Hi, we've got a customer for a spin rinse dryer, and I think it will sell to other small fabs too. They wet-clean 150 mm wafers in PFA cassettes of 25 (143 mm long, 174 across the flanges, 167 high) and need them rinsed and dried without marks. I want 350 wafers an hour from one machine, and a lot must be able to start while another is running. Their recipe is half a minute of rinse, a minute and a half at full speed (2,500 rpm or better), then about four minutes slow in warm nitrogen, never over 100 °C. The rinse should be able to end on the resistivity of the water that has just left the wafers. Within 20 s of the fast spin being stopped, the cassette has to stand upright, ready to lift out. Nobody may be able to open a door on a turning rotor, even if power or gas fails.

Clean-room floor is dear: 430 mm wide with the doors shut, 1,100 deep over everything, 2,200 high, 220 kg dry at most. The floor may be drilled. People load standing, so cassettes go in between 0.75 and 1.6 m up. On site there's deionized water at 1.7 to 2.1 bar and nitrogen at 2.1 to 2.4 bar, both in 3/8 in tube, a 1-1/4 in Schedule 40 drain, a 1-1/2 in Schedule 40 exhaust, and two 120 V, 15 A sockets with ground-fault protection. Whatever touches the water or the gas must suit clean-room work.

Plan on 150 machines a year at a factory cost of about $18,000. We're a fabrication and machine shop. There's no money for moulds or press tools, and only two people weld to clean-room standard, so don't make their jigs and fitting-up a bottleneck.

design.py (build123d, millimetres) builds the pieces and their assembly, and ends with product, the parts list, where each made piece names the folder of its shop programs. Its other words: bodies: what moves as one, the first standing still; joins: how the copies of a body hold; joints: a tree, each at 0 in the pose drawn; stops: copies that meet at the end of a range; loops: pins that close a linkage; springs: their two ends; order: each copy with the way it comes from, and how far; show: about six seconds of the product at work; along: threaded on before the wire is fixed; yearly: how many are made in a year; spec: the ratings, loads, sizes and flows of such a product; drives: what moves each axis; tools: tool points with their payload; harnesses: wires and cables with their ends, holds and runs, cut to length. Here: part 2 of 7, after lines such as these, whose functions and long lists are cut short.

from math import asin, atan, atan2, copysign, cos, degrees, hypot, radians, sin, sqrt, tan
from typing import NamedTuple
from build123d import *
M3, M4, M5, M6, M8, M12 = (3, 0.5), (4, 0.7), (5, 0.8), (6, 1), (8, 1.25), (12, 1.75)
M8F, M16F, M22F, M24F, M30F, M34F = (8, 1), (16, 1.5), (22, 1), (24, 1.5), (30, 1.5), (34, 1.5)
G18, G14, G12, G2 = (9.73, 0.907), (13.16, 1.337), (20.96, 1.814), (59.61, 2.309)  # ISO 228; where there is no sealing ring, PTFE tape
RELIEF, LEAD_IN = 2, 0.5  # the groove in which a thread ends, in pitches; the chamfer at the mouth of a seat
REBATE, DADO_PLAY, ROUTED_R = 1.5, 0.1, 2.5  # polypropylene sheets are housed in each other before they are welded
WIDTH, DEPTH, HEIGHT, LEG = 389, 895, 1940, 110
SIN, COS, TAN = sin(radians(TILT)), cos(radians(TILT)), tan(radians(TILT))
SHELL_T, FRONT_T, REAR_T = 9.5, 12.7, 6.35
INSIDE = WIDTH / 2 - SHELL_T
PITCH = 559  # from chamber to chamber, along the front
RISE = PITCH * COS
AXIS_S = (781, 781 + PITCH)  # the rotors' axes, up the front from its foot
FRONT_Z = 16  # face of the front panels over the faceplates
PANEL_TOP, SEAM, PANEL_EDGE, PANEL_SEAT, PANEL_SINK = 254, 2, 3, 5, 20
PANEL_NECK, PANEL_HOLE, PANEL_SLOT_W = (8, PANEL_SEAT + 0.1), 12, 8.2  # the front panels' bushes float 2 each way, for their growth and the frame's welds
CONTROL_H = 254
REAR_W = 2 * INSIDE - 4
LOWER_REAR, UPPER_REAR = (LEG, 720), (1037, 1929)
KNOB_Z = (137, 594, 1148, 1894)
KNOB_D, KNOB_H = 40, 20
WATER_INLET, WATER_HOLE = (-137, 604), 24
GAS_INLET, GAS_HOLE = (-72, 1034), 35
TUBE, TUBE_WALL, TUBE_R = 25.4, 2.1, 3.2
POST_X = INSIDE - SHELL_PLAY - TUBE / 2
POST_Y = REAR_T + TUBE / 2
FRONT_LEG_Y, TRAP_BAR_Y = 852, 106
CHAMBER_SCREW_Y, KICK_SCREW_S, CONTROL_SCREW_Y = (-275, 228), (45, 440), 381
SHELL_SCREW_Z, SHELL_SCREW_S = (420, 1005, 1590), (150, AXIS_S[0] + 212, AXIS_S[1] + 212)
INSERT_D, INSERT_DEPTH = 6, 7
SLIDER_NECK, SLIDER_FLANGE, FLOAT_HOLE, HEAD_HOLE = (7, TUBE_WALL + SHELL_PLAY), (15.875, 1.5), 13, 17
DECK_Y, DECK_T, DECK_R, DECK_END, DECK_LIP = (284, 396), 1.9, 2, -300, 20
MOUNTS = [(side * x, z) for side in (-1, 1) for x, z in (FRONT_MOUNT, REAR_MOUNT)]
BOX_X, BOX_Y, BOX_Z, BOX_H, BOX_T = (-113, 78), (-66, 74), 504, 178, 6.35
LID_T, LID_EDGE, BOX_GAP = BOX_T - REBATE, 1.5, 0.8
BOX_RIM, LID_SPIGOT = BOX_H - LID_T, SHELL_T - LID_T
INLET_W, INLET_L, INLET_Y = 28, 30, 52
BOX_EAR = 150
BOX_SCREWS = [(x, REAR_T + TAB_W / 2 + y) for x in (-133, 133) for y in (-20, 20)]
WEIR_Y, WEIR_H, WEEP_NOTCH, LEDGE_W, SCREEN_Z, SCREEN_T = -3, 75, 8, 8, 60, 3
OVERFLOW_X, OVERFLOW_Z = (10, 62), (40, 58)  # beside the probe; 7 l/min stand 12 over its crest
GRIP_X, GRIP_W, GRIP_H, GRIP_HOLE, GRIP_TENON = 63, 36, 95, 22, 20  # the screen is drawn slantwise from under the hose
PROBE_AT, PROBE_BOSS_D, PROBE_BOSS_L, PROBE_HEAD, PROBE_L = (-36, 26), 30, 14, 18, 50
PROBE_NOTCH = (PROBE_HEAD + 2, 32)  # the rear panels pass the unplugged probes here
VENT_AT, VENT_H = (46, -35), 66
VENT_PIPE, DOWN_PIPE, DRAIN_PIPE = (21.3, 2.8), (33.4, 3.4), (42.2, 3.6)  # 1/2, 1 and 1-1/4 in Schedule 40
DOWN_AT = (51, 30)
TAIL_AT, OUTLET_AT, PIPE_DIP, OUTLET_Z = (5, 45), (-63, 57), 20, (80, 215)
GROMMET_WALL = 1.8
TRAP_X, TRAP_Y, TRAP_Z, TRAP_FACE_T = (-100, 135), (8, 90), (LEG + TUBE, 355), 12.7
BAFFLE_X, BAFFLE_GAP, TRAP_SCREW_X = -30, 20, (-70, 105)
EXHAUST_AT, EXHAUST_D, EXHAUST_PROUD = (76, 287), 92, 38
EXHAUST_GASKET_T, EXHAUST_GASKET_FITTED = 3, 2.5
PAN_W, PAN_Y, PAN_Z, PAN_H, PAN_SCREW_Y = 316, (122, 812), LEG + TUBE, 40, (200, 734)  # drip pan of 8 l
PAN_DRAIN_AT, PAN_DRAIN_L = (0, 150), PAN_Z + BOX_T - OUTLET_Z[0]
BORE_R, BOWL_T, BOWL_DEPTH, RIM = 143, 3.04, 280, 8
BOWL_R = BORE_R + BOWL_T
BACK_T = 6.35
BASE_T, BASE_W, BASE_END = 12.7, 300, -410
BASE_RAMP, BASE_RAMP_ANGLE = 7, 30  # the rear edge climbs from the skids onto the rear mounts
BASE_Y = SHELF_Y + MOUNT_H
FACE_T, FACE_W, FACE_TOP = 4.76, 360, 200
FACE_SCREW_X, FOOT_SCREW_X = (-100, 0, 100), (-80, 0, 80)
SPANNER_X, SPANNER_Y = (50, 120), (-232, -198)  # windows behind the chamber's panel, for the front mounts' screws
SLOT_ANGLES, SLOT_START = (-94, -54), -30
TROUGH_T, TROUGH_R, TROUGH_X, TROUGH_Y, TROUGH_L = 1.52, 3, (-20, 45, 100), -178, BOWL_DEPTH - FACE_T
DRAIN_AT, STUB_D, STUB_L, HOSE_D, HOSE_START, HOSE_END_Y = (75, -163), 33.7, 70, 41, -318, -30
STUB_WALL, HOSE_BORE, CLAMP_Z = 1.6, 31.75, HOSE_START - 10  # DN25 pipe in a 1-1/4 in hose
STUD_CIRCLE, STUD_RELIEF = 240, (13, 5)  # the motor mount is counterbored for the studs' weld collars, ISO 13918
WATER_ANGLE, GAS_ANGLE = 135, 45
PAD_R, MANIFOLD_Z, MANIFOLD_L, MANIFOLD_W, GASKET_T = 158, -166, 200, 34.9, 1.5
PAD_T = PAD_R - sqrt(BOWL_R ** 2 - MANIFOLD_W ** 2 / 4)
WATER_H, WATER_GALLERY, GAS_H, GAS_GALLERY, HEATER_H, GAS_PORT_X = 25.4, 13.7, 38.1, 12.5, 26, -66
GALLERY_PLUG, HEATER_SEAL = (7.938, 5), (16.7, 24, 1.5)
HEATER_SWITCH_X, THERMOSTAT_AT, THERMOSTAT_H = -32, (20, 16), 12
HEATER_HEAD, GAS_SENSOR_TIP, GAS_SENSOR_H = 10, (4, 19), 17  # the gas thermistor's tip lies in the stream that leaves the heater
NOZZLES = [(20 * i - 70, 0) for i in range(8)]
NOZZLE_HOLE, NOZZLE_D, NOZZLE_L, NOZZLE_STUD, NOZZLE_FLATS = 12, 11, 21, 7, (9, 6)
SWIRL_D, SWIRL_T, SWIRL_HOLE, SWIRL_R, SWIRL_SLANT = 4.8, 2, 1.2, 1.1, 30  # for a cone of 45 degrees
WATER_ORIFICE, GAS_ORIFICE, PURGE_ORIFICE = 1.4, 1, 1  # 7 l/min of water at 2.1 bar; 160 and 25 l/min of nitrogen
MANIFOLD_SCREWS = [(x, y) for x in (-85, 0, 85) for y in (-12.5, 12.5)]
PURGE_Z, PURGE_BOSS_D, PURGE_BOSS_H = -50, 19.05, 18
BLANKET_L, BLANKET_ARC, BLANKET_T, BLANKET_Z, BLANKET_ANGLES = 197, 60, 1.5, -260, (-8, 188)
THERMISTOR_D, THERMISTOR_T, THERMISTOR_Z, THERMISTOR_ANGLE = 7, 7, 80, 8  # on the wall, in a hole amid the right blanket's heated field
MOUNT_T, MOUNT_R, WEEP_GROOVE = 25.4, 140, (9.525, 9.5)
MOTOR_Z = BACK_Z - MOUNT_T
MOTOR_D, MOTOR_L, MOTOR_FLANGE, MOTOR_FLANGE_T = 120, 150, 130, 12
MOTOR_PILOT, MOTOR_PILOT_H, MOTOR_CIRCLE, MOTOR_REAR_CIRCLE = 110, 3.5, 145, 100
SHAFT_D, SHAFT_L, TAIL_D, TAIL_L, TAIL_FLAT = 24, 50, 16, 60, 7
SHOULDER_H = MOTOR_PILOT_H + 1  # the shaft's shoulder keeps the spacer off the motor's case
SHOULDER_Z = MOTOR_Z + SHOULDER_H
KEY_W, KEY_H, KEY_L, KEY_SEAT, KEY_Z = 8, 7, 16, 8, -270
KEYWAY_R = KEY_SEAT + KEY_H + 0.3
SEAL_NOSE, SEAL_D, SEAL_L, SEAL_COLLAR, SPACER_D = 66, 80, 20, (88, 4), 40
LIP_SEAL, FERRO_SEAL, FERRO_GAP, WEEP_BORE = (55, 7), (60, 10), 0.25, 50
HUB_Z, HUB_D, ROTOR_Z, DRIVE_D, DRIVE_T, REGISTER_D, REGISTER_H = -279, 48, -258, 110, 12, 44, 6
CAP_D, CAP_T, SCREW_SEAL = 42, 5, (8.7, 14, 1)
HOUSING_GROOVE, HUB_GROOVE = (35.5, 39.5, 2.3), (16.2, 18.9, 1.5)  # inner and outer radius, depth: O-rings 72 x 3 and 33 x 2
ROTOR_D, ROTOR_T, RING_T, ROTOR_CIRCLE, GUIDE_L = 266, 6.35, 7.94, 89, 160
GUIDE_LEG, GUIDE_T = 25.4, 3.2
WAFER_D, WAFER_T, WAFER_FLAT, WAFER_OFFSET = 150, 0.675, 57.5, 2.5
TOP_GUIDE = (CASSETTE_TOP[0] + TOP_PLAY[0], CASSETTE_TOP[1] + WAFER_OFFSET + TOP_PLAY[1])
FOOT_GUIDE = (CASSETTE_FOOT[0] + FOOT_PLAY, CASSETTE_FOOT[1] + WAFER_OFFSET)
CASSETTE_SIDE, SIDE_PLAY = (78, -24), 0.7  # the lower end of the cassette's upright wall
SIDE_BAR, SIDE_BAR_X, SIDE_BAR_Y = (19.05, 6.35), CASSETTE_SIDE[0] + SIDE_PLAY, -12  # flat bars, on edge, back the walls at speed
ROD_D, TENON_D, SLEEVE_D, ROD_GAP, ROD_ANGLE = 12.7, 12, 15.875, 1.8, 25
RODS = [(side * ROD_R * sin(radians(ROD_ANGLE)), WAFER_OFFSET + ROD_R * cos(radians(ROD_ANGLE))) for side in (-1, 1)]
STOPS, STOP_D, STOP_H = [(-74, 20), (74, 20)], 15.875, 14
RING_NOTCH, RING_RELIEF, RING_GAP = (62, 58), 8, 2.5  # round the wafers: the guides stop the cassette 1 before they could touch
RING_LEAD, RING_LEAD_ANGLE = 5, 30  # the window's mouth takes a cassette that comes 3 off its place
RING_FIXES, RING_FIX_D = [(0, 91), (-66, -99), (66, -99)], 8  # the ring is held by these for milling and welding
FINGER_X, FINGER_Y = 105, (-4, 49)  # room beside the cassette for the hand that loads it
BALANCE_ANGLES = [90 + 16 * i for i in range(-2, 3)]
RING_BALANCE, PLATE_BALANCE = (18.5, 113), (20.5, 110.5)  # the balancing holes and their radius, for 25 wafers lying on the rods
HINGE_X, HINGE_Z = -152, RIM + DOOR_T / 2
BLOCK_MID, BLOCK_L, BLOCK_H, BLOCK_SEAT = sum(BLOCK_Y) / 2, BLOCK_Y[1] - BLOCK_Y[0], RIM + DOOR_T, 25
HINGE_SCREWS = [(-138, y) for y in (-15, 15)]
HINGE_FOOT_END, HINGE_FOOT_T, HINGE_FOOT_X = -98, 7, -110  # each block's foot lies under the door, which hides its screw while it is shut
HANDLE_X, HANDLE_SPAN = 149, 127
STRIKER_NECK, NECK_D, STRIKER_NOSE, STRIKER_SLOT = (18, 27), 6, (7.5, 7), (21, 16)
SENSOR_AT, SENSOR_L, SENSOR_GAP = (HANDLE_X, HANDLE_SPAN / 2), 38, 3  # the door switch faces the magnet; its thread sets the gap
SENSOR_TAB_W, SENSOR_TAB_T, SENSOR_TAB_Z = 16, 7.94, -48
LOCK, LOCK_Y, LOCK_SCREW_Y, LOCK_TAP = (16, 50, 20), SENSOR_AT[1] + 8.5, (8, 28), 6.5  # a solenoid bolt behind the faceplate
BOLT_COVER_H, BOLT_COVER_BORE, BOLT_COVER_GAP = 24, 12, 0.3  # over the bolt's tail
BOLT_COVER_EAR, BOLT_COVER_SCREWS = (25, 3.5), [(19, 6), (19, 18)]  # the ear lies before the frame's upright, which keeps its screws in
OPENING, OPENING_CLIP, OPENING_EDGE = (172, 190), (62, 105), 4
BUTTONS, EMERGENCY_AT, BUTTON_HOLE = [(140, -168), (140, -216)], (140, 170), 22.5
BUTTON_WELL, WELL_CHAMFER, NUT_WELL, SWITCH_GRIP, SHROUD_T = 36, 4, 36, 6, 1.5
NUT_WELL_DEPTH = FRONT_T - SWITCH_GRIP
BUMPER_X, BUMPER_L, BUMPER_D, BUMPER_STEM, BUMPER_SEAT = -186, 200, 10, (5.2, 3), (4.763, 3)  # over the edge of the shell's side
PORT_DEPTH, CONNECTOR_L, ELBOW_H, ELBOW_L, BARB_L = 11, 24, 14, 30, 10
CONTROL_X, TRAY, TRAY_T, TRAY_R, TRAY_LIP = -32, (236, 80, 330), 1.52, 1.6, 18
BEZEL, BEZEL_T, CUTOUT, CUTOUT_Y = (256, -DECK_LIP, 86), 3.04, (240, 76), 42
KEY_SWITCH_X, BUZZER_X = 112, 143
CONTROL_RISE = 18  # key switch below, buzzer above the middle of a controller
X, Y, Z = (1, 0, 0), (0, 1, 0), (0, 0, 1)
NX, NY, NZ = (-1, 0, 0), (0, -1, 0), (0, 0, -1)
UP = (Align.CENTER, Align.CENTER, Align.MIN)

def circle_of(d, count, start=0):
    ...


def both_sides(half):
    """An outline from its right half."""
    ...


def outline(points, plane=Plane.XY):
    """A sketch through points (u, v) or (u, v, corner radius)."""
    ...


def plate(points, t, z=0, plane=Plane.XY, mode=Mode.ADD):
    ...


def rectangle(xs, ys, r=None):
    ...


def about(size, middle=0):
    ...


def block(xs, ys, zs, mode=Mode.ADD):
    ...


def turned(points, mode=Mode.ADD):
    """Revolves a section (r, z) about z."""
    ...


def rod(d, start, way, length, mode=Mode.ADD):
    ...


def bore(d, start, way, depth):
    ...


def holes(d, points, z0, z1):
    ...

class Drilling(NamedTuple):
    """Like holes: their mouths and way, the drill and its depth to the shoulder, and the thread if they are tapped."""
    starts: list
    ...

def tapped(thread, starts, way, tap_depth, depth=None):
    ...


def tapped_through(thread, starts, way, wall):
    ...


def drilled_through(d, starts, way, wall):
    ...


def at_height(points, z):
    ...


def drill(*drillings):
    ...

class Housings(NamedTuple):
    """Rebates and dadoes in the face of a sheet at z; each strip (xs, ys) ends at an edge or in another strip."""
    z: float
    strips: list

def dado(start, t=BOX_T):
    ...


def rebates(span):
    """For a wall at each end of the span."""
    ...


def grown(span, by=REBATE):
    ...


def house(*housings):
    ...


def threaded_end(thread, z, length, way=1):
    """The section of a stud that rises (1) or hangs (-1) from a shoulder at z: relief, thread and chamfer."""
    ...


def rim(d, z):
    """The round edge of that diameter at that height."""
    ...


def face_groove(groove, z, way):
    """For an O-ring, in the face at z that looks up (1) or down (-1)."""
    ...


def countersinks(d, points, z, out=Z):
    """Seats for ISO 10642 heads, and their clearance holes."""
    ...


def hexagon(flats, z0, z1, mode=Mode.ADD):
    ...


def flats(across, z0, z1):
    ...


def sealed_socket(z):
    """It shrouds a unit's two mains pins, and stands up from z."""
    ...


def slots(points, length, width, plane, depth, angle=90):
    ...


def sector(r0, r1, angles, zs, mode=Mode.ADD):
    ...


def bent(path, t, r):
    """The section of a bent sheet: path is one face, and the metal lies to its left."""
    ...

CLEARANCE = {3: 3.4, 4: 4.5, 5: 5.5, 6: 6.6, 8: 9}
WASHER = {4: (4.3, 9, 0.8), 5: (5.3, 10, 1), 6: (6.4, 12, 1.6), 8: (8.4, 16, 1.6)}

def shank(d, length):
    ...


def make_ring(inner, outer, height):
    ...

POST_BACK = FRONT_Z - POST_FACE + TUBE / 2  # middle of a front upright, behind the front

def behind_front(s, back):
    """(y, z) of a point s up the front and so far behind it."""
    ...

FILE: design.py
SHELL_SCREWS = [(POST_Y, z) for z in SHELL_SCREW_Z] + [behind_front(s, POST_BACK) for s in SHELL_SCREW_S]
SIDE_FOOT = DEPTH - FRONT_T / COS
SIDE_HEAD = SIDE_FOOT - (HEIGHT - LEG) * TAN


def side_seats(left):
    return Drilling(at_height(SHELL_SCREWS, SHELL_T * left), NZ if left else Z, INSERT_D, INSERT_DEPTH, flat=True)  # blind, for inserts


def make_side(left):
    with BuildPart() as p:
        plate([(0, LEG), (SIDE_FOOT, LEG), (SIDE_HEAD, HEIGHT), (0, HEIGHT)], SHELL_T)
        drill(side_seats(left))
    return p.part


def make_top():
    with BuildPart() as p:
        block(about(2 * INSIDE), (0, SIDE_HEAD), (0, SHELL_T))
    return p.part


def make_sliding_bush(screw, neck, length):
    """The screw clamps its neck, and leaves the plastic sheet free to grow."""
    inner, (flange, t) = WASHER[screw][0] / 2, SLIDER_FLANGE
    with BuildPart() as p:
        turned([(inner, -length), (neck / 2, -length), (neck / 2, 0), (flange / 2, 0), (flange / 2, t), (inner, t)])
    return p.part


def make_rear_panel(upper):
    zs, box = (UPPER_REAR if upper else LOWER_REAR), BOX_Z + upper * RISE
    opening = rectangle(grown(BOX_X, BOX_GAP), grown((box, box + BOX_H), BOX_GAP), ROUTED_R)
    notch = rectangle((BOX_X[1] + BOX_GAP, BOX_X[1] + PROBE_NOTCH[0]), about(PROBE_NOTCH[1], box + PROBE_AT[1]), ROUTED_R)
    with BuildPart() as p:
        plate(rectangle(about(REAR_W), zs, 2), REAR_T)
        plate([*opening[:2], *notch, *opening[2:]], REAR_T, mode=Mode.SUBTRACT)
        holes(7, [(x, z) for x in (-POST_X, POST_X) for z in KNOB_Z if zs[0] < z < zs[1]], 0, REAR_T)
        holes(WATER_HOLE, [(WATER_INLET[0], WATER_INLET[1] + upper * RISE)], 0, REAR_T)
        if upper:
            holes(GAS_HOLE, [(GAS_INLET[0], GAS_INLET[1] + RISE)], 0, REAR_T)
        else:
            holes(EXHAUST_D + 1, [EXHAUST_AT], 0, REAR_T)
    return p.part


def make_knob():
    r = KNOB_D / 2
    with BuildPart() as p:
        turned(shank(6, 16) + [(3, 0), (10, 0), (10, 9), (r, 9, 1), (r, KNOB_H, 2), (0, KNOB_H)])
        holes(2, circle_of(KNOB_D + 0.8, 30), 9, KNOB_H)
    return p.part


def front_panel(y0, y1, screws):
    """It hangs in level slots on its top bushes, and grows downward over the others."""
    block(about(WIDTH), (y0 + SEAM / 2, y1 - SEAM / 2), (0, FRONT_T))
    fillet(faces().sort_by(Axis.Z)[-1].edges(), PANEL_EDGE)
    points = [(x, y) for y in screws for x in (-POST_X, POST_X)]
    slots(points[-2:], PANEL_HOLE, PANEL_SLOT_W, Plane.XY, FRONT_T, 0)
    for lower in points[:-2]:
        holes(PANEL_HOLE, [lower], 0, FRONT_T)
    holes(PANEL_SINK, points, PANEL_SEAT, FRONT_T)


def make_kick_panel():
    with BuildPart() as p:
        front_panel(SEAM / 2, AXIS_S[0] + PANEL_TOP - PITCH, KICK_SCREW_S)
    return p.part


def make_chamber_panel():
    (x, y), (cx, cy) = OPENING, OPENING_CLIP
    with BuildPart() as p:
        front_panel(PANEL_TOP - PITCH, PANEL_TOP, CHAMBER_SCREW_Y)
        plate([(u, v, 12) for u, v in ((-x, -y), (cx, -y), (x, -cy), (x, cy), (cx, y), (-x, y))], FRONT_T, mode=Mode.SUBTRACT)
        fillet(max(p.faces().sort_by(Axis.Z)[-1].inner_wires(), key=lambda w: w.length).edges(), OPENING_EDGE)
        with Locations(*[(u, v, FRONT_T) for u, v in BUTTONS]):
            CounterSinkHole(BUTTON_WELL / 2, BUTTON_WELL / 2 + WELL_CHAMFER, counter_sink_angle=90)
        holes(BUTTON_HOLE, [EMERGENCY_AT], 0, FRONT_T)
        holes(NUT_WELL, [EMERGENCY_AT], 0, NUT_WELL_DEPTH)
        slots([(BUMPER_X, 0)], BUMPER_L + BUMPER_SEAT[0], BUMPER_SEAT[0], Plane.XY.offset(FRONT_T), -BUMPER_SEAT[1])
    return p.part


CONTROLS = [[(x, y + CUTOUT_Y + rise) for y in DECK_Y] for x, rise in ((KEY_SWITCH_X, -CONTROL_RISE), (BUZZER_X, CONTROL_RISE))]


def make_control_panel():
    with BuildPart() as p:
        front_panel(PANEL_TOP, PANEL_TOP + CONTROL_H + SEAM / 2, [CONTROL_SCREW_Y])
        for y in DECK_Y:
            plate(rectangle(about(CUTOUT[0], CONTROL_X), about(CUTOUT[1], y + CUTOUT_Y), 6), FRONT_T, mode=Mode.SUBTRACT)
        fillet([e for w in p.faces().sort_by(Axis.Z)[-1].inner_wires() if w.length > CUTOUT[0] for e in w.edges()], OPENING_EDGE)
        holes(BUTTON_HOLE, CONTROLS[0] + CONTROLS[1], 0, FRONT_T)
        holes(NUT_WELL, CONTROLS[0] + CONTROLS[1], 0, NUT_WELL_DEPTH)
    return p.part


# ================================================================ drain boxes, trap and drip pan
BOX_IN_X, BOX_IN_Y, WALL_FOOT = grown(BOX_X, -BOX_T), grown(BOX_Y, -BOX_T), BOX_T - REBATE
BOX_CORNERS = [(xs, (0, BOX_RIM)) for xs in rebates(BOX_X)]
WEIR_DADOES = [(dado(WEIR_Y), (WALL_FOOT, BOX_RIM)), ((BOX_Y[0], WEIR_Y + BOX_T / 2), dado(SCREEN_Z - BOX_T))]  # for weir and ledge
BOX_FACE_HOUSINGS, BOX_BACK_HOUSINGS = Housings(0, [*BOX_CORNERS, (BOX_X, (0, BOX_T))]), Housings(BOX_T, BOX_CORNERS)
BOX_END_HOUSINGS = Housings(0, [(dado(INLET_Y - INLET_L, INLET_L), (WALL_FOOT, BOX_RIM))]), Housings(BOX_T, WEIR_DADOES)
PROBE_END_HOUSINGS = Housings(0, WEIR_DADOES)
BOX_FLOOR_HOUSINGS = Housings(BOX_T, [*[(dado(x), BOX_Y) for x, _ in rebates(BOX_X)], *[(grown(BOX_X, -BOX_T / 2), ys) for ys in (dado(WEIR_Y), rebates(BOX_Y)[1])]])
BOX_TOP_HOUSINGS = Housings(0, [*[(xs, (0, BOX_Y[1])) for xs in rebates(BOX_X)], (BOX_X, rebates(BOX_Y)[1])])


def hose_height(k, y):
    """Where chamber k's drain hose passes y, above the underside of its box."""
    origin = behind_front(AXIS_S[k] + DRAIN_AT[1], 0)
    return origin[1] - (origin[0] - y) * TAN - BOX_Z - k * RISE


def make_box_face():
    with BuildPart() as p:
        block(BOX_X, (0, BOX_RIM), (0, BOX_T))
        house(BOX_FACE_HOUSINGS)
    return p.part


def make_box_back(k):
    with BuildPart() as p:
        block(BOX_X, (WALL_FOOT, BOX_RIM), (0, BOX_T))
        house(BOX_BACK_HOUSINGS)
        holes(HOSE_D + 8, [(-DRAIN_AT[0], hose_height(k, BOX_Y[1] - BOX_T / 2))], 0, BOX_T)
    return p.part


def make_box_end(probe):
    with BuildPart() as p:
        block(grown(BOX_IN_Y), (WALL_FOOT, BOX_RIM), (0, BOX_T))
        if probe:
            house(PROBE_END_HOUSINGS)
            holes(PROBE_BOSS_D + 0.1, [PROBE_AT], 0, BOX_T)
        else:
            house(*BOX_END_HOUSINGS)
    return p.part


def make_box_floor(upper):
    (x0, x1), y0, y1, ear = BOX_X, BOX_IN_Y[0] - REBATE, BOX_Y[1], REAR_T + 2
    pipe, place = (DOWN_PIPE, DOWN_AT) if upper else (DRAIN_PIPE, TAIL_AT)
    with BuildPart() as p:
        plate([(x0, y0), (x1, y0), (x1, ear, ROUTED_R), (BOX_EAR, ear, 3), (BOX_EAR, y1, 3), (-BOX_EAR, y1, 3), (-BOX_EAR, ear, 3), (x0, ear, ROUTED_R)], BOX_T)
        house(BOX_FLOOR_HOUSINGS)
        holes(6.5, BOX_SCREWS, 0, BOX_T)
        holes(pipe[0] + 0.1, [place], 0, BOX_T)
    return p.part


def make_box_top(upper):
    with BuildPart() as p:
        block(BOX_X, (0, BOX_Y[1]), (0, BOX_T))
        house(BOX_TOP_HOUSINGS)
        if not upper:
            holes(DOWN_PIPE[0] + 2 * GROMMET_WALL, [DOWN_AT], 0, BOX_T)
    return p.part


def make_box_lid(upper):
    with BuildPart() as p:
        block(BOX_X, (BOX_Y[0], -0.3), (0, LID_T))
        fillet(p.faces().sort_by(Axis.Z)[-1].edges(), LID_EDGE)
        plate(rectangle(grown(BOX_IN_X, -0.4), (BOX_IN_Y[0] + 0.4, -4), 3), LID_SPIGOT, -LID_SPIGOT)  # spigot
        if not upper:
            holes(VENT_PIPE[0] + 0.1, [VENT_AT], -LID_SPIGOT, LID_T)
    return p.part


def make_weir():
    """It stands above the screen: all the water falls into the well, passes the probe and leaves by the overflow. The weep notch empties the well after a rinse."""
    with BuildPart() as p:
        block(grown(BOX_IN_X), (WALL_FOOT, WEIR_H), (0, BOX_T))
        holes(WEEP_NOTCH, [(0, WALL_FOOT)], 0, BOX_T)
        plate(rectangle(OVERFLOW_X, OVERFLOW_Z, ROUTED_R), BOX_T, mode=Mode.SUBTRACT)
    return p.part


def make_screen_ledge():
    with BuildPart() as p:
        block((0, LEDGE_W + REBATE), (BOX_IN_Y[0], WEIR_Y), (0, BOX_T))
    return p.part


SCREEN_Y = (BOX_IN_Y[0] + 0.5, WEIR_Y - 0.5)
GRIP_Y = sum(SCREEN_Y) / 2


def make_screen():
    xs = grown(BOX_IN_X, -0.5)
    with BuildPart() as p:
        plate(rectangle(xs, SCREEN_Y, 3), SCREEN_T)
        holes(4, [(sum(xs) / 2 + 9 * i, GRIP_Y + 9 * j) for i in range(-8, 9) for j in range(-2, 3)], 0, SCREEN_T)
        block(dado(GRIP_X, SCREEN_T), about(GRIP_TENON + 2 * DADO_PLAY, GRIP_Y), (0, SCREEN_T), Mode.SUBTRACT)
    return p.part


def make_screen_grip():
    with BuildPart() as p:
        plate(both_sides([(GRIP_TENON / 2, -SCREEN_T), (GRIP_TENON / 2, 0), (GRIP_W / 2, 0), (GRIP_W / 2, GRIP_H, 15)]), SCREEN_T)
        holes(GRIP_HOLE, [(0, GRIP_H - GRIP_W / 2)], 0, SCREEN_T)
    return p.part


def make_probe_boss():
    return make_ring(G12[0], PROBE_BOSS_D, PROBE_BOSS_L)  # G1/2


def make_inlet_block():
    with BuildPart() as p:
        block((-INLET_W / 2, BOX_X[0] + REBATE - WATER_INLET[0]), about(INLET_W), (0, INLET_L))
        holes(G14[0], [(0, 0)], 0, INLET_L)  # G1/4
    return p.part


def make_pipe(size, length):
    return make_ring(size[0] - 2 * size[1], size[0], length)


def make_grommet(d, wall):
    r = d / 2
    with BuildPart() as p:
        turned([(r - 0.45, -BOX_T), (r + wall, -BOX_T), (r + wall, 0), (r + wall + 3, 0), (r + wall + 3, 2), (r - 0.45, 2)])
    return p.part


def make_probe():
    with BuildPart() as p:
        turned([(0, -70), (6.35, -70), (6.35, -13), (G12[0] / 2, -13), (G12[0] / 2, 0), (11, 0), (11, PROBE_HEAD), (0, PROBE_HEAD)])
        hexagon(27, 0, 10)
        bore(6, (-7, 0, -58), (1, 0, 0), 14)
        holes(12, [(0, 0)], 10, PROBE_HEAD)
    return p.part


def make_probe_plug():
    with BuildPart() as p:
        turned([(0, -7), (6, -7), (6, 0), (9.5, 0), (9.5, 14), (7.5, 14), (7.5, 19), (9, 19), (9, 27), (5, PROBE_L - PROBE_HEAD), (0, PROBE_L - PROBE_HEAD)])
    return p.part


TRAP_H = TRAP_Z[1] - TRAP_Z[0]
TRAP_IN_Y, TRAP_WALL_Z = (TRAP_Y[0] + TRAP_FACE_T, TRAP_Y[1] - BOX_T), (WALL_FOOT, TRAP_H - WALL_FOOT)
TRAP_FLOOR_Y, TRAP_FACE_SEAT = (TRAP_Y[0], TRAP_BAR_Y + TUBE / 2), (TRAP_X, (TRAP_Y[0], TRAP_IN_Y[0]))
TRAP_PARTITIONS = (*rebates(TRAP_X), dado(BAFFLE_X))  # ends and baffle
TRAP_FLOOR_HOUSINGS = Housings(BOX_T, [TRAP_FACE_SEAT, (TRAP_X, dado(TRAP_IN_Y[1])), *[(xs, TRAP_FLOOR_Y) for xs in rebates(TRAP_X)]])
TRAP_TOP_HOUSINGS = Housings(0, [TRAP_FACE_SEAT, (TRAP_X, rebates(TRAP_Y)[1]), *[(xs, TRAP_Y) for xs in TRAP_PARTITIONS]])
TRAP_FACE_HOUSINGS, TRAP_BACK_HOUSINGS = [Housings(z, [(xs, TRAP_WALL_Z) for xs in TRAP_PARTITIONS]) for z in (0, BOX_T)]


def make_trap_floor():
    with BuildPart() as p:
        block(TRAP_X, TRAP_FLOOR_Y, (0, BOX_T))
        house(TRAP_FLOOR_HOUSINGS)
        holes(DRAIN_PIPE[0] + 0.1, [OUTLET_AT], 0, BOX_T)
        holes(6.5, [(x, TRAP_BAR_Y) for x in TRAP_SCREW_X], 0, BOX_T)
    return p.part


def make_trap_top():
    with BuildPart() as p:
        block(TRAP_X, TRAP_Y, (0, BOX_T))
        house(TRAP_TOP_HOUSINGS)
        holes(DRAIN_PIPE[0] + 2 * GROMMET_WALL, [TAIL_AT], 0, BOX_T)
    return p.part


def make_trap_face():
    with BuildPart() as p:
        block(TRAP_X, TRAP_WALL_Z, (0, TRAP_FACE_T))
        house(TRAP_FACE_HOUSINGS)
        holes(G2[0] + 0.2, [(EXHAUST_AT[0], EXHAUST_AT[1] - TRAP_Z[0])], 0, TRAP_FACE_T)
    return p.part


def make_trap_back():
    with BuildPart() as p:
        block(TRAP_X, TRAP_WALL_Z, (0, BOX_T))
        house(TRAP_BACK_HOUSINGS)
    return p.part


def make_trap_end():
    with BuildPart() as p:
        block(grown(TRAP_IN_Y), TRAP_WALL_Z, (0, BOX_T))
    return p.part


def make_trap_baffle():
    """It dips below the outlet's rim: water passes under it, gas leaves by the exhaust."""
    with BuildPart() as p:
        block(grown(TRAP_IN_Y), (BOX_T + BAFFLE_GAP, TRAP_WALL_Z[1]), (0, BOX_T))
    return p.part


EXHAUST_L = EXHAUST_PROUD + TRAP_Y[0] - EXHAUST_GASKET_FITTED


def make_exhaust_fitting():
    r, top = EXHAUST_D / 2, EXHAUST_L
    with BuildPart() as p:  # socket for 1-1/2 in Schedule 40 pipe
        turned([(20.5, -26), (G2[0] / 2, -26), (G2[0] / 2, 0), (r, 0), (r, top, 5), (31, top), (31, top - 1.5), (25.5, top - 1.5), (24.15, top - 3), (24.15, top - 35), (20.5, top - 35)])
    return p.part


def make_exhaust_gasket():
    return make_ring(60, 80, EXHAUST_GASKET_T)


PAN_SCREWS = [(x, y) for y in PAN_SCREW_Y for x in (-POST_X, POST_X)]
PAN_L, PAN_WALL_Z = PAN_Y[1] - PAN_Y[0], (WALL_FOOT, BOX_T + PAN_H)
PAN_FLOOR_HOUSINGS = Housings(BOX_T, [*[(dado(x), PAN_Y) for x, _ in rebates(about(PAN_W))], *[(about(PAN_W - BOX_T), ys) for ys in rebates(PAN_Y)]])
PAN_SIDE_HOUSINGS = Housings(BOX_T, [(xs, PAN_WALL_Z) for xs in rebates(about(PAN_L))])


def make_pan_floor():
    """Leaks run down the shelves and fall into the pan. Its edges lie on the base rails, with play round the screws."""
    with BuildPart() as p:
        plate(rectangle(about(REAR_W), PAN_Y, 3), BOX_T)
        house(PAN_FLOOR_HOUSINGS)
        holes(7, PAN_SCREWS, 0, BOX_T)
        holes(VENT_PIPE[0] + 0.1, [PAN_DRAIN_AT], 0, BOX_T)
    return p.part


def make_pan_side():
    with BuildPart() as p:
        block(about(PAN_L), PAN_WALL_Z, (0, BOX_T))
        house(PAN_SIDE_HOUSINGS)
    return p.part


def make_pan_end():
    with BuildPart() as p:
        block(grown(about(PAN_W - 2 * BOX_T)), PAN_WALL_Z, (0, BOX_T))
    return p.part


def make_drain_hose(k):
    return make_ring(HOSE_BORE, HOSE_D, (behind_front(AXIS_S[k] + DRAIN_AT[1], FRONT_Z - HOSE_START)[0] - HOSE_END_Y) / COS)


def make_hose_clamp():
    with BuildPart() as p:
        turned(rectangle((HOSE_D / 2, HOSE_D / 2 + 0.7), (0, 12)))
        block(about(18), (HOSE_D / 2 + 0.2, HOSE_D / 2 + 10), (0, 12))
        rod(7, (9, HOSE_D / 2 + 6, 6), (1, 0, 0), 7)
    return p.part


# ================================================================ bowl
def under_bowl(x):
    return x, -sqrt(BOWL_R ** 2 - x ** 2)


HINGE_FIXES = [(x, y + side * BLOCK_MID) for side in (-1, 1) for x, y in HINGE_SCREWS]
FACE_FIXES = [(x, BASE_Y + BASE_T / 2) for x in FACE_SCREW_X]
LOCK_FIXES = [(HANDLE_X, LOCK_Y + y) for y in LOCK_SCREW_Y]
HINGE_FOOT_FIXES = [(HINGE_FOOT_X, side * BLOCK_MID) for side in (1, -1)]
BOLT_COVER_FIXES = [(HANDLE_X + x, LOCK_Y + LOCK[1] + BOLT_COVER_GAP + y) for x, y in BOLT_COVER_SCREWS]
HINGE_TAPS = tapped_through(M5, at_height(HINGE_FIXES + HINGE_FOOT_FIXES, FACE_T), NZ, FACE_T)
BOLT_COVER_TAPS = tapped_through(M4, at_height(BOLT_COVER_FIXES, 0), Z, FACE_T)


def make_faceplate():
    with BuildPart() as p:
        plate(rectangle(about(FACE_W), (BASE_Y - 6, FACE_TOP), 8), FACE_T)
        holes(2 * BOWL_R + 0.1, [(0, 0)], 0, FACE_T)
        drill(HINGE_TAPS)
        holes(12, [(HINGE_X, BLOCK_MID)], 0, FACE_T)  # for the door seal's gas
        plate(rectangle(*map(about, STRIKER_SLOT, SENSOR_AT), 2.5), FACE_T, mode=Mode.SUBTRACT)
        for side in (-1, 1):
            plate(rectangle(sorted(side * x for x in SPANNER_X), SPANNER_Y, 6), FACE_T, mode=Mode.SUBTRACT)
        drill(BOLT_COVER_TAPS)
        countersinks(4, LOCK_FIXES, FACE_T)
        holes(BUTTON_HOLE, BUTTONS, 0, FACE_T)
        holes(40, [EMERGENCY_AT], 0, FACE_T)
        countersinks(5, FACE_FIXES, FACE_T)
    return p.part


WALL_HOLES = [(a, MANIFOLD_Z + x) for a in (WATER_ANGLE, GAS_ANGLE) for x, _ in NOZZLES] + [(90, PURGE_Z)]  # angle, z


def make_bowl_wall():
    with BuildPart() as p:
        turned(rectangle((BORE_R, BOWL_R), (-BOWL_DEPTH, RIM)))
        sector(BORE_R - 1, BOWL_R + 1, SLOT_ANGLES, (-BOWL_DEPTH, SLOT_START), Mode.SUBTRACT)
        for angle, z in WALL_HOLES:
            bore(NOZZLE_HOLE, (*polar(BORE_R - 1, angle), z), polar(1, angle), BOWL_T + 2)
    return p.part


def make_bowl_back():
    (x0, x1, x2), y = TROUGH_X, TROUGH_Y - 8
    with BuildPart() as p:
        Cylinder(BOWL_R + 3, BACK_T, align=UP)
        plate([(x0 - 30, -138), (x1 - 2, y, 10), (x2 + 6, y, 10), (x2 + 6, -90)], BACK_T)  # it closes the trough
        holes(SEAL_NOSE + 0.4, [(0, 0)], 0, BACK_T)
        holes(STUB_D + 0.1, [DRAIN_AT], 0, BACK_T)
    return p.part


def make_trough():
    x0, x1, x2 = TROUGH_X
    with BuildPart() as p:
        plate(bent([under_bowl(x2), (x2, TROUGH_Y), (x1, TROUGH_Y), under_bowl(x0)], TROUGH_T, TROUGH_R), TROUGH_L)
    return p.part


def make_drain_stub():
    return make_pipe((STUB_D, STUB_WALL), STUB_L)


PAD_TAPS = tapped(M4, at_height(MANIFOLD_SCREWS, 0), NZ, 8.7, 10)  # blind, so that nothing passes the gasket by
PAD_HOLES = drilled_through(NOZZLE_HOLE, at_height(NOZZLES, 0), NZ, PAD_T)


def make_manifold_pad():
    with BuildPart() as p:
        block(about(MANIFOLD_L), about(MANIFOLD_W), (-PAD_T - 1, 0))
        bore(2 * BOWL_R, (-MANIFOLD_L, 0, -PAD_R), X, 2 * MANIFOLD_L)
        drill(PAD_HOLES, PAD_TAPS)
    return p.part


PURGE_PORT = tapped(G14, [(0, 0, PURGE_BOSS_H)], NZ, PORT_DEPTH, PORT_DEPTH + 2.5)
PURGE_WAY = Drilling([(0, 0, PURGE_BOSS_H)], NZ, 4, PURGE_BOSS_H)


def make_purge_boss():
    r, spigot, top = PURGE_BOSS_D / 2, NOZZLE_HOLE / 2 - 0.05, PURGE_BOSS_H
    with BuildPart() as p:  # its orifice meters the purge
        turned([(PURGE_ORIFICE / 2, -BOWL_T), (spigot, -BOWL_T), (spigot, 0), (r, 0), (r, top - 0.5), (r - 0.5, top), (PURGE_ORIFICE / 2, top)])
        drill(PURGE_PORT, PURGE_WAY)
    return p.part


SENSOR_TAP = tapped_through(M8F, [(0, 0, SENSOR_TAB_T)], NZ, SENSOR_TAB_T)


def make_sensor_tab():
    """Its foot is hollowed to the bowl's wall."""
    axis = -hypot(*SENSOR_AT)
    with BuildPart() as p:
        plate(rectangle((axis, SENSOR_TAB_W / 2), about(SENSOR_TAB_W), 7), SENSOR_TAB_T)
        holes(2 * BOWL_R, [(axis, 0)], 0, SENSOR_TAB_T)
        drill(SENSOR_TAP)
    return p.part


def make_gasket():
    with BuildPart() as p:
        Box(MANIFOLD_L, MANIFOLD_W, GASKET_T, align=UP)
        holes(NOZZLE_HOLE, NOZZLES, 0, GASKET_T)
        holes(CLEARANCE[4], MANIFOLD_SCREWS, 0, GASKET_T)
    return p.part


GALLERY_L = MANIFOLD_L / 2 + NOZZLES[-1][0] + 6
NOZZLE_SEATS = tapped(M8F, at_height(NOZZLES, 0), Z, NOZZLE_STUD + 1.5, GAS_GALLERY)
WATER_PORT = tapped(G14, [(-MANIFOLD_L / 2, 0, WATER_GALLERY)], X, PORT_DEPTH)
WATER_WAY = Drilling(WATER_PORT.starts, X, 8, GALLERY_L)
HEATER_PORT = tapped(M16F, [(-MANIFOLD_L / 2, 0, HEATER_H)], X, 13, GALLERY_L)
GAS_PORT = tapped(G14, [(GAS_PORT_X, -MANIFOLD_W / 2, HEATER_H)], Y, PORT_DEPTH)
HEATER_SWITCH_PORT = tapped(G18, [(HEATER_SWITCH_X, -MANIFOLD_W / 2, HEATER_H)], Y, 8.5)
GAS_SENSOR_PORT = tapped(G18, [(NOZZLES[-1][0], -MANIFOLD_W / 2, HEATER_H)], Y, 8.5)
THERMOSTAT_TAP = tapped(M4, [(THERMOSTAT_AT[0], -MANIFOLD_W / 2, THERMOSTAT_AT[1])], Y, 7.5)
GAS_WAY = Drilling([(MANIFOLD_L / 2, 0, GAS_GALLERY)], NX, 6.5, GALLERY_L)
GAS_TURN = Drilling(at_height(NOZZLES[-1:], 0), Z, 6, HEATER_H)
PLUG_SEAT = Drilling(GAS_WAY.starts, NX, 8, GALLERY_PLUG[1])


def manifold_bolts(height):
    return drilled_through(CLEARANCE[4], at_height(MANIFOLD_SCREWS, 0), Z, height)


def make_water_manifold():
    with BuildPart() as p:
        Box(MANIFOLD_L, MANIFOLD_W, WATER_H, align=UP)
        drill(manifold_bolts(WATER_H), NOZZLE_SEATS, WATER_WAY, WATER_PORT)
    return p.part


def make_gas_manifold():
    """Nitrogen enters at the rear, flows forward round the heater, and turns down past the thermistor into the nozzles' gallery.

    The heater's bore has pressure only while gas flows, and the thermostat lies beside the hot gallery.
    """
    with BuildPart() as p:
        Box(MANIFOLD_L, MANIFOLD_W, GAS_H, align=UP)
        drill(manifold_bolts(GAS_H), NOZZLE_SEATS, HEATER_PORT, GAS_PORT, GAS_WAY, GAS_TURN, PLUG_SEAT, HEATER_SWITCH_PORT, GAS_SENSOR_PORT, THERMOSTAT_TAP)
    return p.part


def make_welded_plug(d, length):
    r = d / 2
    with BuildPart() as p:
        turned([(0, -length), (r - LEAD_IN, -length), (r, LEAD_IN - length), (r, 0), (0, 0)])
    return p.part


NOZZLE_WAY = Drilling([(0, 0, NOZZLE_STUD)], NZ, 4, NOZZLE_STUD + NOZZLE_L - 4)
SWIRL_SEAT = Drilling(NOZZLE_WAY.starts, NZ, SWIRL_D, SWIRL_T + LEAD_IN, flat=True)


def make_nozzle(orifice, *seats):
    r, body, tip = orifice / 2, NOZZLE_D / 2, -NOZZLE_L
    with BuildPart() as p:
        turned([(r, tip + 1), (r + 1, tip), (body - 1.5, tip), (body, tip + 1.5), (body, 0), *threaded_end(M8F, 0, NOZZLE_STUD), (r, NOZZLE_STUD)])
        drill(NOZZLE_WAY, *seats)
        flats(NOZZLE_FLATS[0], tip, tip + NOZZLE_FLATS[1])
    return p.part


def swirl_hole(side):
    way = Vector(0, *polar(1, side * SWIRL_SLANT - 90))
    return Drilling([tuple(Vector(side * SWIRL_R, 0, SWIRL_T / 2) - way * SWIRL_T)], tuple(way), SWIRL_HOLE, 2 * SWIRL_T)


SWIRL_HOLES = [swirl_hole(side) for side in (-1, 1)]


def make_swirl_disc():
    """It spins the water, which leaves the nozzle as a cone; the flow presses it on its step."""
    r = SWIRL_D / 2 + 0.04
    with BuildPart() as p:
        turned([(0, 0), (r - 0.2, 0), (r, 0.3), (r, SWIRL_T), (0, SWIRL_T)])
        drill(*SWIRL_HOLES)
    return p.part


def make_gas_heater():
    with BuildPart() as p:
        turned([(0, -164), (6.35, -164), (6.35, -12), (8, -12), (8, 0), (0, 0)])
        hexagon(22, 0, HEATER_HEAD)
        sealed_socket(HEATER_HEAD)
    return p.part


def make_thermostat():
    with BuildPart() as p:
        turned(shank(4, 6) + [(2, 0), (8, 0), (8, THERMOSTAT_H), (0, THERMOSTAT_H)])
        hexagon(17, 0, 4)
        sealed_socket(THERMOSTAT_H)
    return p.part


def make_gas_thermistor():
    d, length = GAS_SENSOR_TIP
    with BuildPart() as p:
        turned([(0, -length), (d / 2, -length, 1.5), (d / 2, -7), (G18[0] / 2, -7), (G18[0] / 2, 0), (4, 0), (4, GAS_SENSOR_H), (0, GAS_SENSOR_H)])
        hexagon(14, 0, 7)
    return p.part


BLANKET_LEADS = (BOWL_R + 4.5, 26)


def make_blanket():
    with BuildPart() as p:
        sector(BOWL_R, BOWL_R + BLANKET_T, about(BLANKET_ARC), (0, BLANKET_L))
        rod(16, (BOWL_R + 0.5, 0, 40), X, 8)  # disc thermostat
        block((BOWL_R + 0.5, BLANKET_LEADS[0] + 3), about(20), (BLANKET_LEADS[1], 36))  # the leads are moulded in
        bore(THERMISTOR_D + 1, (*polar(BORE_R, THERMISTOR_ANGLE), THERMISTOR_Z), polar(1, THERMISTOR_ANGLE), BOWL_T + BLANKET_T + 1)
    return p.part


def make_thermistor():
    with BuildPart() as p:
        turned([(0, 0), (THERMISTOR_D / 2, 0), (THERMISTOR_D / 2, THERMISTOR_T, 1), (0, THERMISTOR_T)])
    return p.part


FOOT_FIXES = [(x, MOTOR_Z + MOUNT_T / 2) for x in FOOT_SCREW_X]
BASE_HOLES = drilled_through(CLEARANCE[8], at_height(MOUNTS, BASE_T), NZ, BASE_T)
BASE_TAPS = tapped(M5, [(x, -FACE_T, BASE_T / 2) for x in FACE_SCREW_X], NY, 13)

def make_base():
    """Built with its underside up."""
    with BuildPart() as p:
        plate(rectangle(about(BASE_W), (BASE_END, -FACE_T), 3), BASE_T)
        plate([(BASE_END, BASE_T), (BASE_END, BASE_T - BASE_RAMP * tan(radians(BASE_RAMP_ANGLE))), (BASE_END + BASE_RAMP, BASE_T)], BASE_W, -BASE_W / 2, Plane.YZ, Mode.SUBTRACT)
        drill(BASE_HOLES, BASE_TAPS)
        countersinks(8, FOOT_FIXES, BASE_T)
    return p.part


MOUNT_FOOT, PILOT_DEPTH, COLLAR_RECESS, HOSE_PASS, WEEP_END = BASE_Y + BASE_T, MOTOR_PILOT_H + 0.5, SEAL_COLLAR[0] + 1, HOSE_D + 9, TROUGH_Y - 15
MOTOR_TAPS = tapped_through(M8, at_height(circle_of(MOTOR_CIRCLE, 4, 45), 0), Z, MOUNT_T)
STUD_HOLES = drilled_through(CLEARANCE[8], at_height(circle_of(STUD_CIRCLE, 6), 0), Z, MOUNT_T)
STUD_RELIEFS = Drilling(at_height(circle_of(STUD_CIRCLE, 6), MOUNT_T), NZ, *STUD_RELIEF, flat=True)
FOOT_TAPS = tapped(M8, [(x, MOUNT_FOOT, MOUNT_T / 2) for x in FOOT_SCREW_X], Y, 20)
EYE_TAP = tapped(M8, [(0, MOUNT_R, MOUNT_T / 2)], NY, 16)  # the chamber is lifted by an eye bolt


def make_motor_mount():
    """The motor's pilot and the seal housing's seat are bored in line from the rear."""
    with BuildPart() as p:
        with BuildSketch():
            with BuildLine():
                Polyline((-MOUNT_R, 0), (-MOUNT_R, MOUNT_FOOT), (MOUNT_R, MOUNT_FOOT), (MOUNT_R, 0))
                ThreePointArc((MOUNT_R, 0), (0, MOUNT_R), (-MOUNT_R, 0))
            make_face()
        extrude(amount=MOUNT_T)
        holes(SEAL_D, [(0, 0)], 0, MOUNT_T)
        holes(COLLAR_RECESS, [(0, 0)], MOUNT_T - SEAL_COLLAR[1], MOUNT_T)
        holes(MOTOR_PILOT, [(0, 0)], 0, PILOT_DEPTH)
        chamfer([rim(MOTOR_PILOT, 0), rim(SEAL_D, MOUNT_T - SEAL_COLLAR[1])], LEAD_IN)
        holes(HOSE_PASS, [DRAIN_AT], 0, MOUNT_T)
        with BuildSketch(Plane.XY.offset(MOUNT_T)):  # it drains the gap between the seals
            SlotCenterPoint((0, WEEP_END / 2), (0, WEEP_END), WEEP_GROOVE[0])
        extrude(amount=-WEEP_GROOVE[1], mode=Mode.SUBTRACT)
        drill(MOTOR_TAPS, STUD_HOLES, STUD_RELIEFS, FOOT_TAPS, EYE_TAP)
    return p.part


# ================================================================ drive
MOTOR_REAR_FIXES = circle_of(MOTOR_REAR_CIRCLE, 3, 90)


def make_motor_case():
    with BuildPart() as p:
        plate(rectangle(about(MOTOR_FLANGE), about(MOTOR_FLANGE), 12), MOTOR_FLANGE_T, -MOTOR_FLANGE_T)
        turned([(0, -MOTOR_L), (MOTOR_D / 2, -MOTOR_L, 2), (MOTOR_D / 2, -1), (MOTOR_PILOT / 2 - 0.02, -1), (MOTOR_PILOT / 2 - 0.02, MOTOR_PILOT_H), (0, MOTOR_PILOT_H)])
        block(about(44), (50, 78), (-120, -70))  # terminal box
        holes(30.1, [(0, 0)], -MOTOR_L + 10, MOTOR_PILOT_H)
        holes(TAIL_D + 0.1, [(0, 0)], -MOTOR_L, 0)
        holes(CLEARANCE[8], circle_of(MOTOR_CIRCLE, 4, 45), -MOTOR_FLANGE_T, 0)
        holes(5, MOTOR_REAR_FIXES, -MOTOR_L, -MOTOR_L + 10)
    return p.part


SHAFT_END = SHOULDER_H + SHAFT_L


def keyway(z, r0, r1, mode):
    with BuildSketch(Plane.YZ.offset(r0)) as slot:
        with Locations((0, z)):
            SlotOverall(KEY_L, KEY_W, rotation=90)
    extrude(slot.sketch, r1 - r0, mode=mode)


def make_motor_shaft():
    tail, nose, rear = TAIL_D / 2 - 0.01, SHAFT_D / 2 - 0.01, -MOTOR_L - TAIL_L
    with BuildPart() as p:
        turned([(0, rear), (tail, rear), (tail, -MOTOR_L + 10.1), (15, -MOTOR_L + 10.1), (15, SHOULDER_H), (nose, SHOULDER_H),
                (nose, SHAFT_END - 1), (nose - 1, SHAFT_END), (4, SHAFT_END), (4, SHAFT_END - 19), (0, SHAFT_END - 19)])
        keyway(KEY_Z - MOTOR_Z, KEY_SEAT, SHAFT_D, Mode.SUBTRACT)
        block((TAIL_FLAT, TAIL_D), about(TAIL_D), (rear, rear + 44), Mode.SUBTRACT)
    return p.part


def make_key():
    with BuildPart() as p:
        keyway(0, KEY_SEAT, KEY_SEAT + KEY_H, Mode.ADD)
    return p.part


HOUSING_L = SEAL_L + BACK_T
WEEP_HOLE = drilled_through(3, [(0, -SEAL_D / 2, FERRO_SEAL[1] + 2.5)], Y, (SEAL_D - WEEP_BORE) / 2)


def make_seal_housing():
    """The lip seal is changed through the door, and the ferrofluid seal pressed in from the rear, where the motor's pilot shuts it in; the motor mount presses the collar against the bowl."""
    body, collar, nose, ferro, lip, web = SEAL_D / 2 - 0.025, SEAL_COLLAR[0] / 2, SEAL_NOSE / 2, FERRO_SEAL[0] / 2, LIP_SEAL[0] / 2, WEEP_BORE / 2
    step, seat, floor, top = SEAL_L - SEAL_COLLAR[1], FERRO_SEAL[1], HOUSING_L - LIP_SEAL[1], HOUSING_L
    with BuildPart() as p:
        turned([(ferro + 0.5, 0), (body - 1, 0), (body, 1), (body, step), (collar, step), (collar, SEAL_L), (nose, SEAL_L), (nose, top - 0.5), (nose - 0.5, top),
                (lip + 0.5, top), (lip, top - 1), (lip, floor), (web, floor), (web, seat), (ferro, seat), (ferro, 1)])
        face_groove(HOUSING_GROOVE, SEAL_L, 1)
        drill(WEEP_HOLE)
    return p.part


def make_lip_seal():
    r, outer, w = SPACER_D / 2 - 0.2, LIP_SEAL[0] / 2 + 0.1, LIP_SEAL[1]
    with BuildPart() as p:
        turned([(r + 1, 0), (outer, 0), (outer, w), (outer - 2, w), (outer - 2, 2), (r + 2.5, 2), (r + 2, w - 1), (r + 0.6, w - 1), (r, w - 2)])
    return p.part


SPACER_L = HUB_Z - SHOULDER_Z


def make_shaft_spacer():
    """Both seals run on it: it is hard for the lip, and magnetic for the ferrofluid."""
    r, inner = SPACER_D / 2, SHAFT_D / 2
    with BuildPart() as p:
        turned([(inner, LEAD_IN), (inner + LEAD_IN, 0), (r - 0.8, 0), (r, 2), (r, SPACER_L), (inner, SPACER_L)])
    return p.part


DRIVE_FACE = ROTOR_Z - HUB_Z
ROTOR_FIXES = both_sides([polar(ROTOR_CIRCLE / 2, a) for a in (-45, 50)])  # unevenly, so that the rotor goes on upright only
ROTOR_TAPS = tapped_through(M6, at_height(ROTOR_FIXES, DRIVE_FACE - DRIVE_T), Z, DRIVE_T)


def make_drive_plate():
    inner, hub, r, pilot = SHAFT_D / 2, HUB_D / 2, DRIVE_D / 2, REGISTER_D / 2 - 0.025
    back, face, top = DRIVE_FACE - DRIVE_T, DRIVE_FACE, DRIVE_FACE + REGISTER_H
    with BuildPart() as p:
        turned([(inner, LEAD_IN), (inner + LEAD_IN, 0), (hub - 0.5, 0), (hub, 0.5), (hub, back, 2), (r - 0.5, back), (r, back + 0.5), (r, face - 0.5), (r - 0.5, face),
                (pilot, face), (pilot, top - 1), (pilot - 1, top), (inner, top)])
        face_groove(HUB_GROOVE, 0, -1)
        block((0, KEYWAY_R), about(KEY_W), (0, top), Mode.SUBTRACT)
        drill(ROTOR_TAPS)
    return p.part


def make_shaft_cap():
    inner, r = CLEARANCE[8] / 2, CAP_D / 2
    with BuildPart() as p:
        turned([(inner, 0), (r, 0), (r, CAP_T - 1), (r - 1, CAP_T), (inner, CAP_T)])
        face_groove(HUB_GROOVE, 0, -1)
    return p.part


# ================================================================ rotor
def balancing_holes(d, radius, t):
    return drilled_through(d, at_height([polar(radius, a) for a in BALANCE_ANGLES], t), NZ, t)


def make_rotor_plate():
    with BuildPart() as p:
        turned(rectangle((REGISTER_D / 2, ROTOR_D / 2), (0, ROTOR_T)))
        chamfer(rim(REGISTER_D, 0), LEAD_IN)
        holes(CLEARANCE[6], ROTOR_FIXES, 0, ROTOR_T)
        holes(TENON_D, STOPS, 0, ROTOR_T)
        countersinks(6, RODS, 0, NZ)
        drill(balancing_holes(*PLATE_BALANCE, ROTOR_T))
    return p.part


def ring_window():
    """The outline of the cassette, of its wafers, and of the fingers that hold it."""
    (tx, ty), (fx, fy), (nx, ny), (low, high) = TOP_GUIDE, FOOT_GUIDE, RING_NOTCH, FINGER_Y
    fingers = [(tx, high, 4), (FINGER_X, high, 12), (FINGER_X, low, 12), (SIDE_BAR_X, low, 4)]
    with BuildSketch() as window:
        add(outline(both_sides([(nx, ny), (nx, ty, 4), (tx, ty, 2), *fingers, (SIDE_BAR_X, CASSETTE_SIDE[1], 8), (fx, -70, 8), (fx, fy, 2)])[::-1]))
        with Locations((0, WAFER_OFFSET)):
            Circle(WAFER_D / 2 + RING_GAP)
    return window.sketch


RING_SCREW_HOLES = drilled_through(6.1, at_height(RODS, RING_T), NZ, RING_T)  # close, as they place the rods


def make_rotor_ring():
    """It is welded to guides and plate on a mandrel that stands in the register; the rotor is then balanced with a full cassette."""
    (tx, ty), (fx, fy) = TOP_GUIDE, FOOT_GUIDE
    with BuildPart() as p:
        Cylinder(ROTOR_D / 2, RING_T, align=UP)
        extrude(ring_window(), RING_T, dir=Z, mode=Mode.SUBTRACT)
        chamfer(p.faces().sort_by(Axis.Z)[-1].inner_wires()[0].edges(), RING_LEAD * tan(radians(RING_LEAD_ANGLE)), RING_LEAD, reference=p.faces().sort_by(Axis.Z)[-1])
        holes(RING_RELIEF, both_sides([(tx - 2, ty - 2), (fx - 2, fy + 2)]), 0, RING_T)  # the cassette's corners pass here
        holes(RING_FIX_D, RING_FIXES, 0, RING_T)
        drill(RING_SCREW_HOLES, balancing_holes(*RING_BALANCE, RING_T))
    return p.part


GUIDE_VENTS = [drilled_through(5, [(*mouth, GUIDE_L * i / 4) for i in (1, 2, 3)], way, GUIDE_T) for mouth, way in (((4, -GUIDE_T), Y), ((-GUIDE_T, 4), X))]


def make_cassette_guide():
    t, leg = GUIDE_T, GUIDE_LEG - GUIDE_T
    with BuildPart() as p:
        plate([(0, 0), (0, leg), (-t, leg), (-t, -t), (leg, -t), (leg, 0)], GUIDE_L)
        drill(*GUIDE_VENTS)  # water is thrown out through these
    return p.part


def make_side_bar():
    with BuildPart() as p:
        Box(*SIDE_BAR, GUIDE_L, align=UP)
    return p.part


def tenon(z, length):
    """The section of a pin's end, from its shoulder at z to its axis; it is welded in its hole."""
    r, end = TENON_D / 2 - 0.04, z + length
    return [(r, z), (r, end - (0.5 if length > 0 else -0.5)), (r - 0.5, end), (0, end)]


ROD_TAPS = [tapped(M6, [(0, 0, z)], way, 16) for z, way in ((GUIDE_L, NZ), (0, Z))]


def make_retaining_rod():
    """With its sleeve on, it is screwed between plate and ring once these are welded and polished."""
    with BuildPart() as p:
        Cylinder(ROD_D / 2, GUIDE_L, align=UP)
        chamfer(p.edges().filter_by(GeomType.CIRCLE), LEAD_IN)
        drill(*ROD_TAPS)
    return p.part


SLEEVE = (SLEEVE_D, (SLEEVE_D - ROD_D + 0.1) / 2)  # outside, wall: it is stretched over the rod, and kept by plate and ring
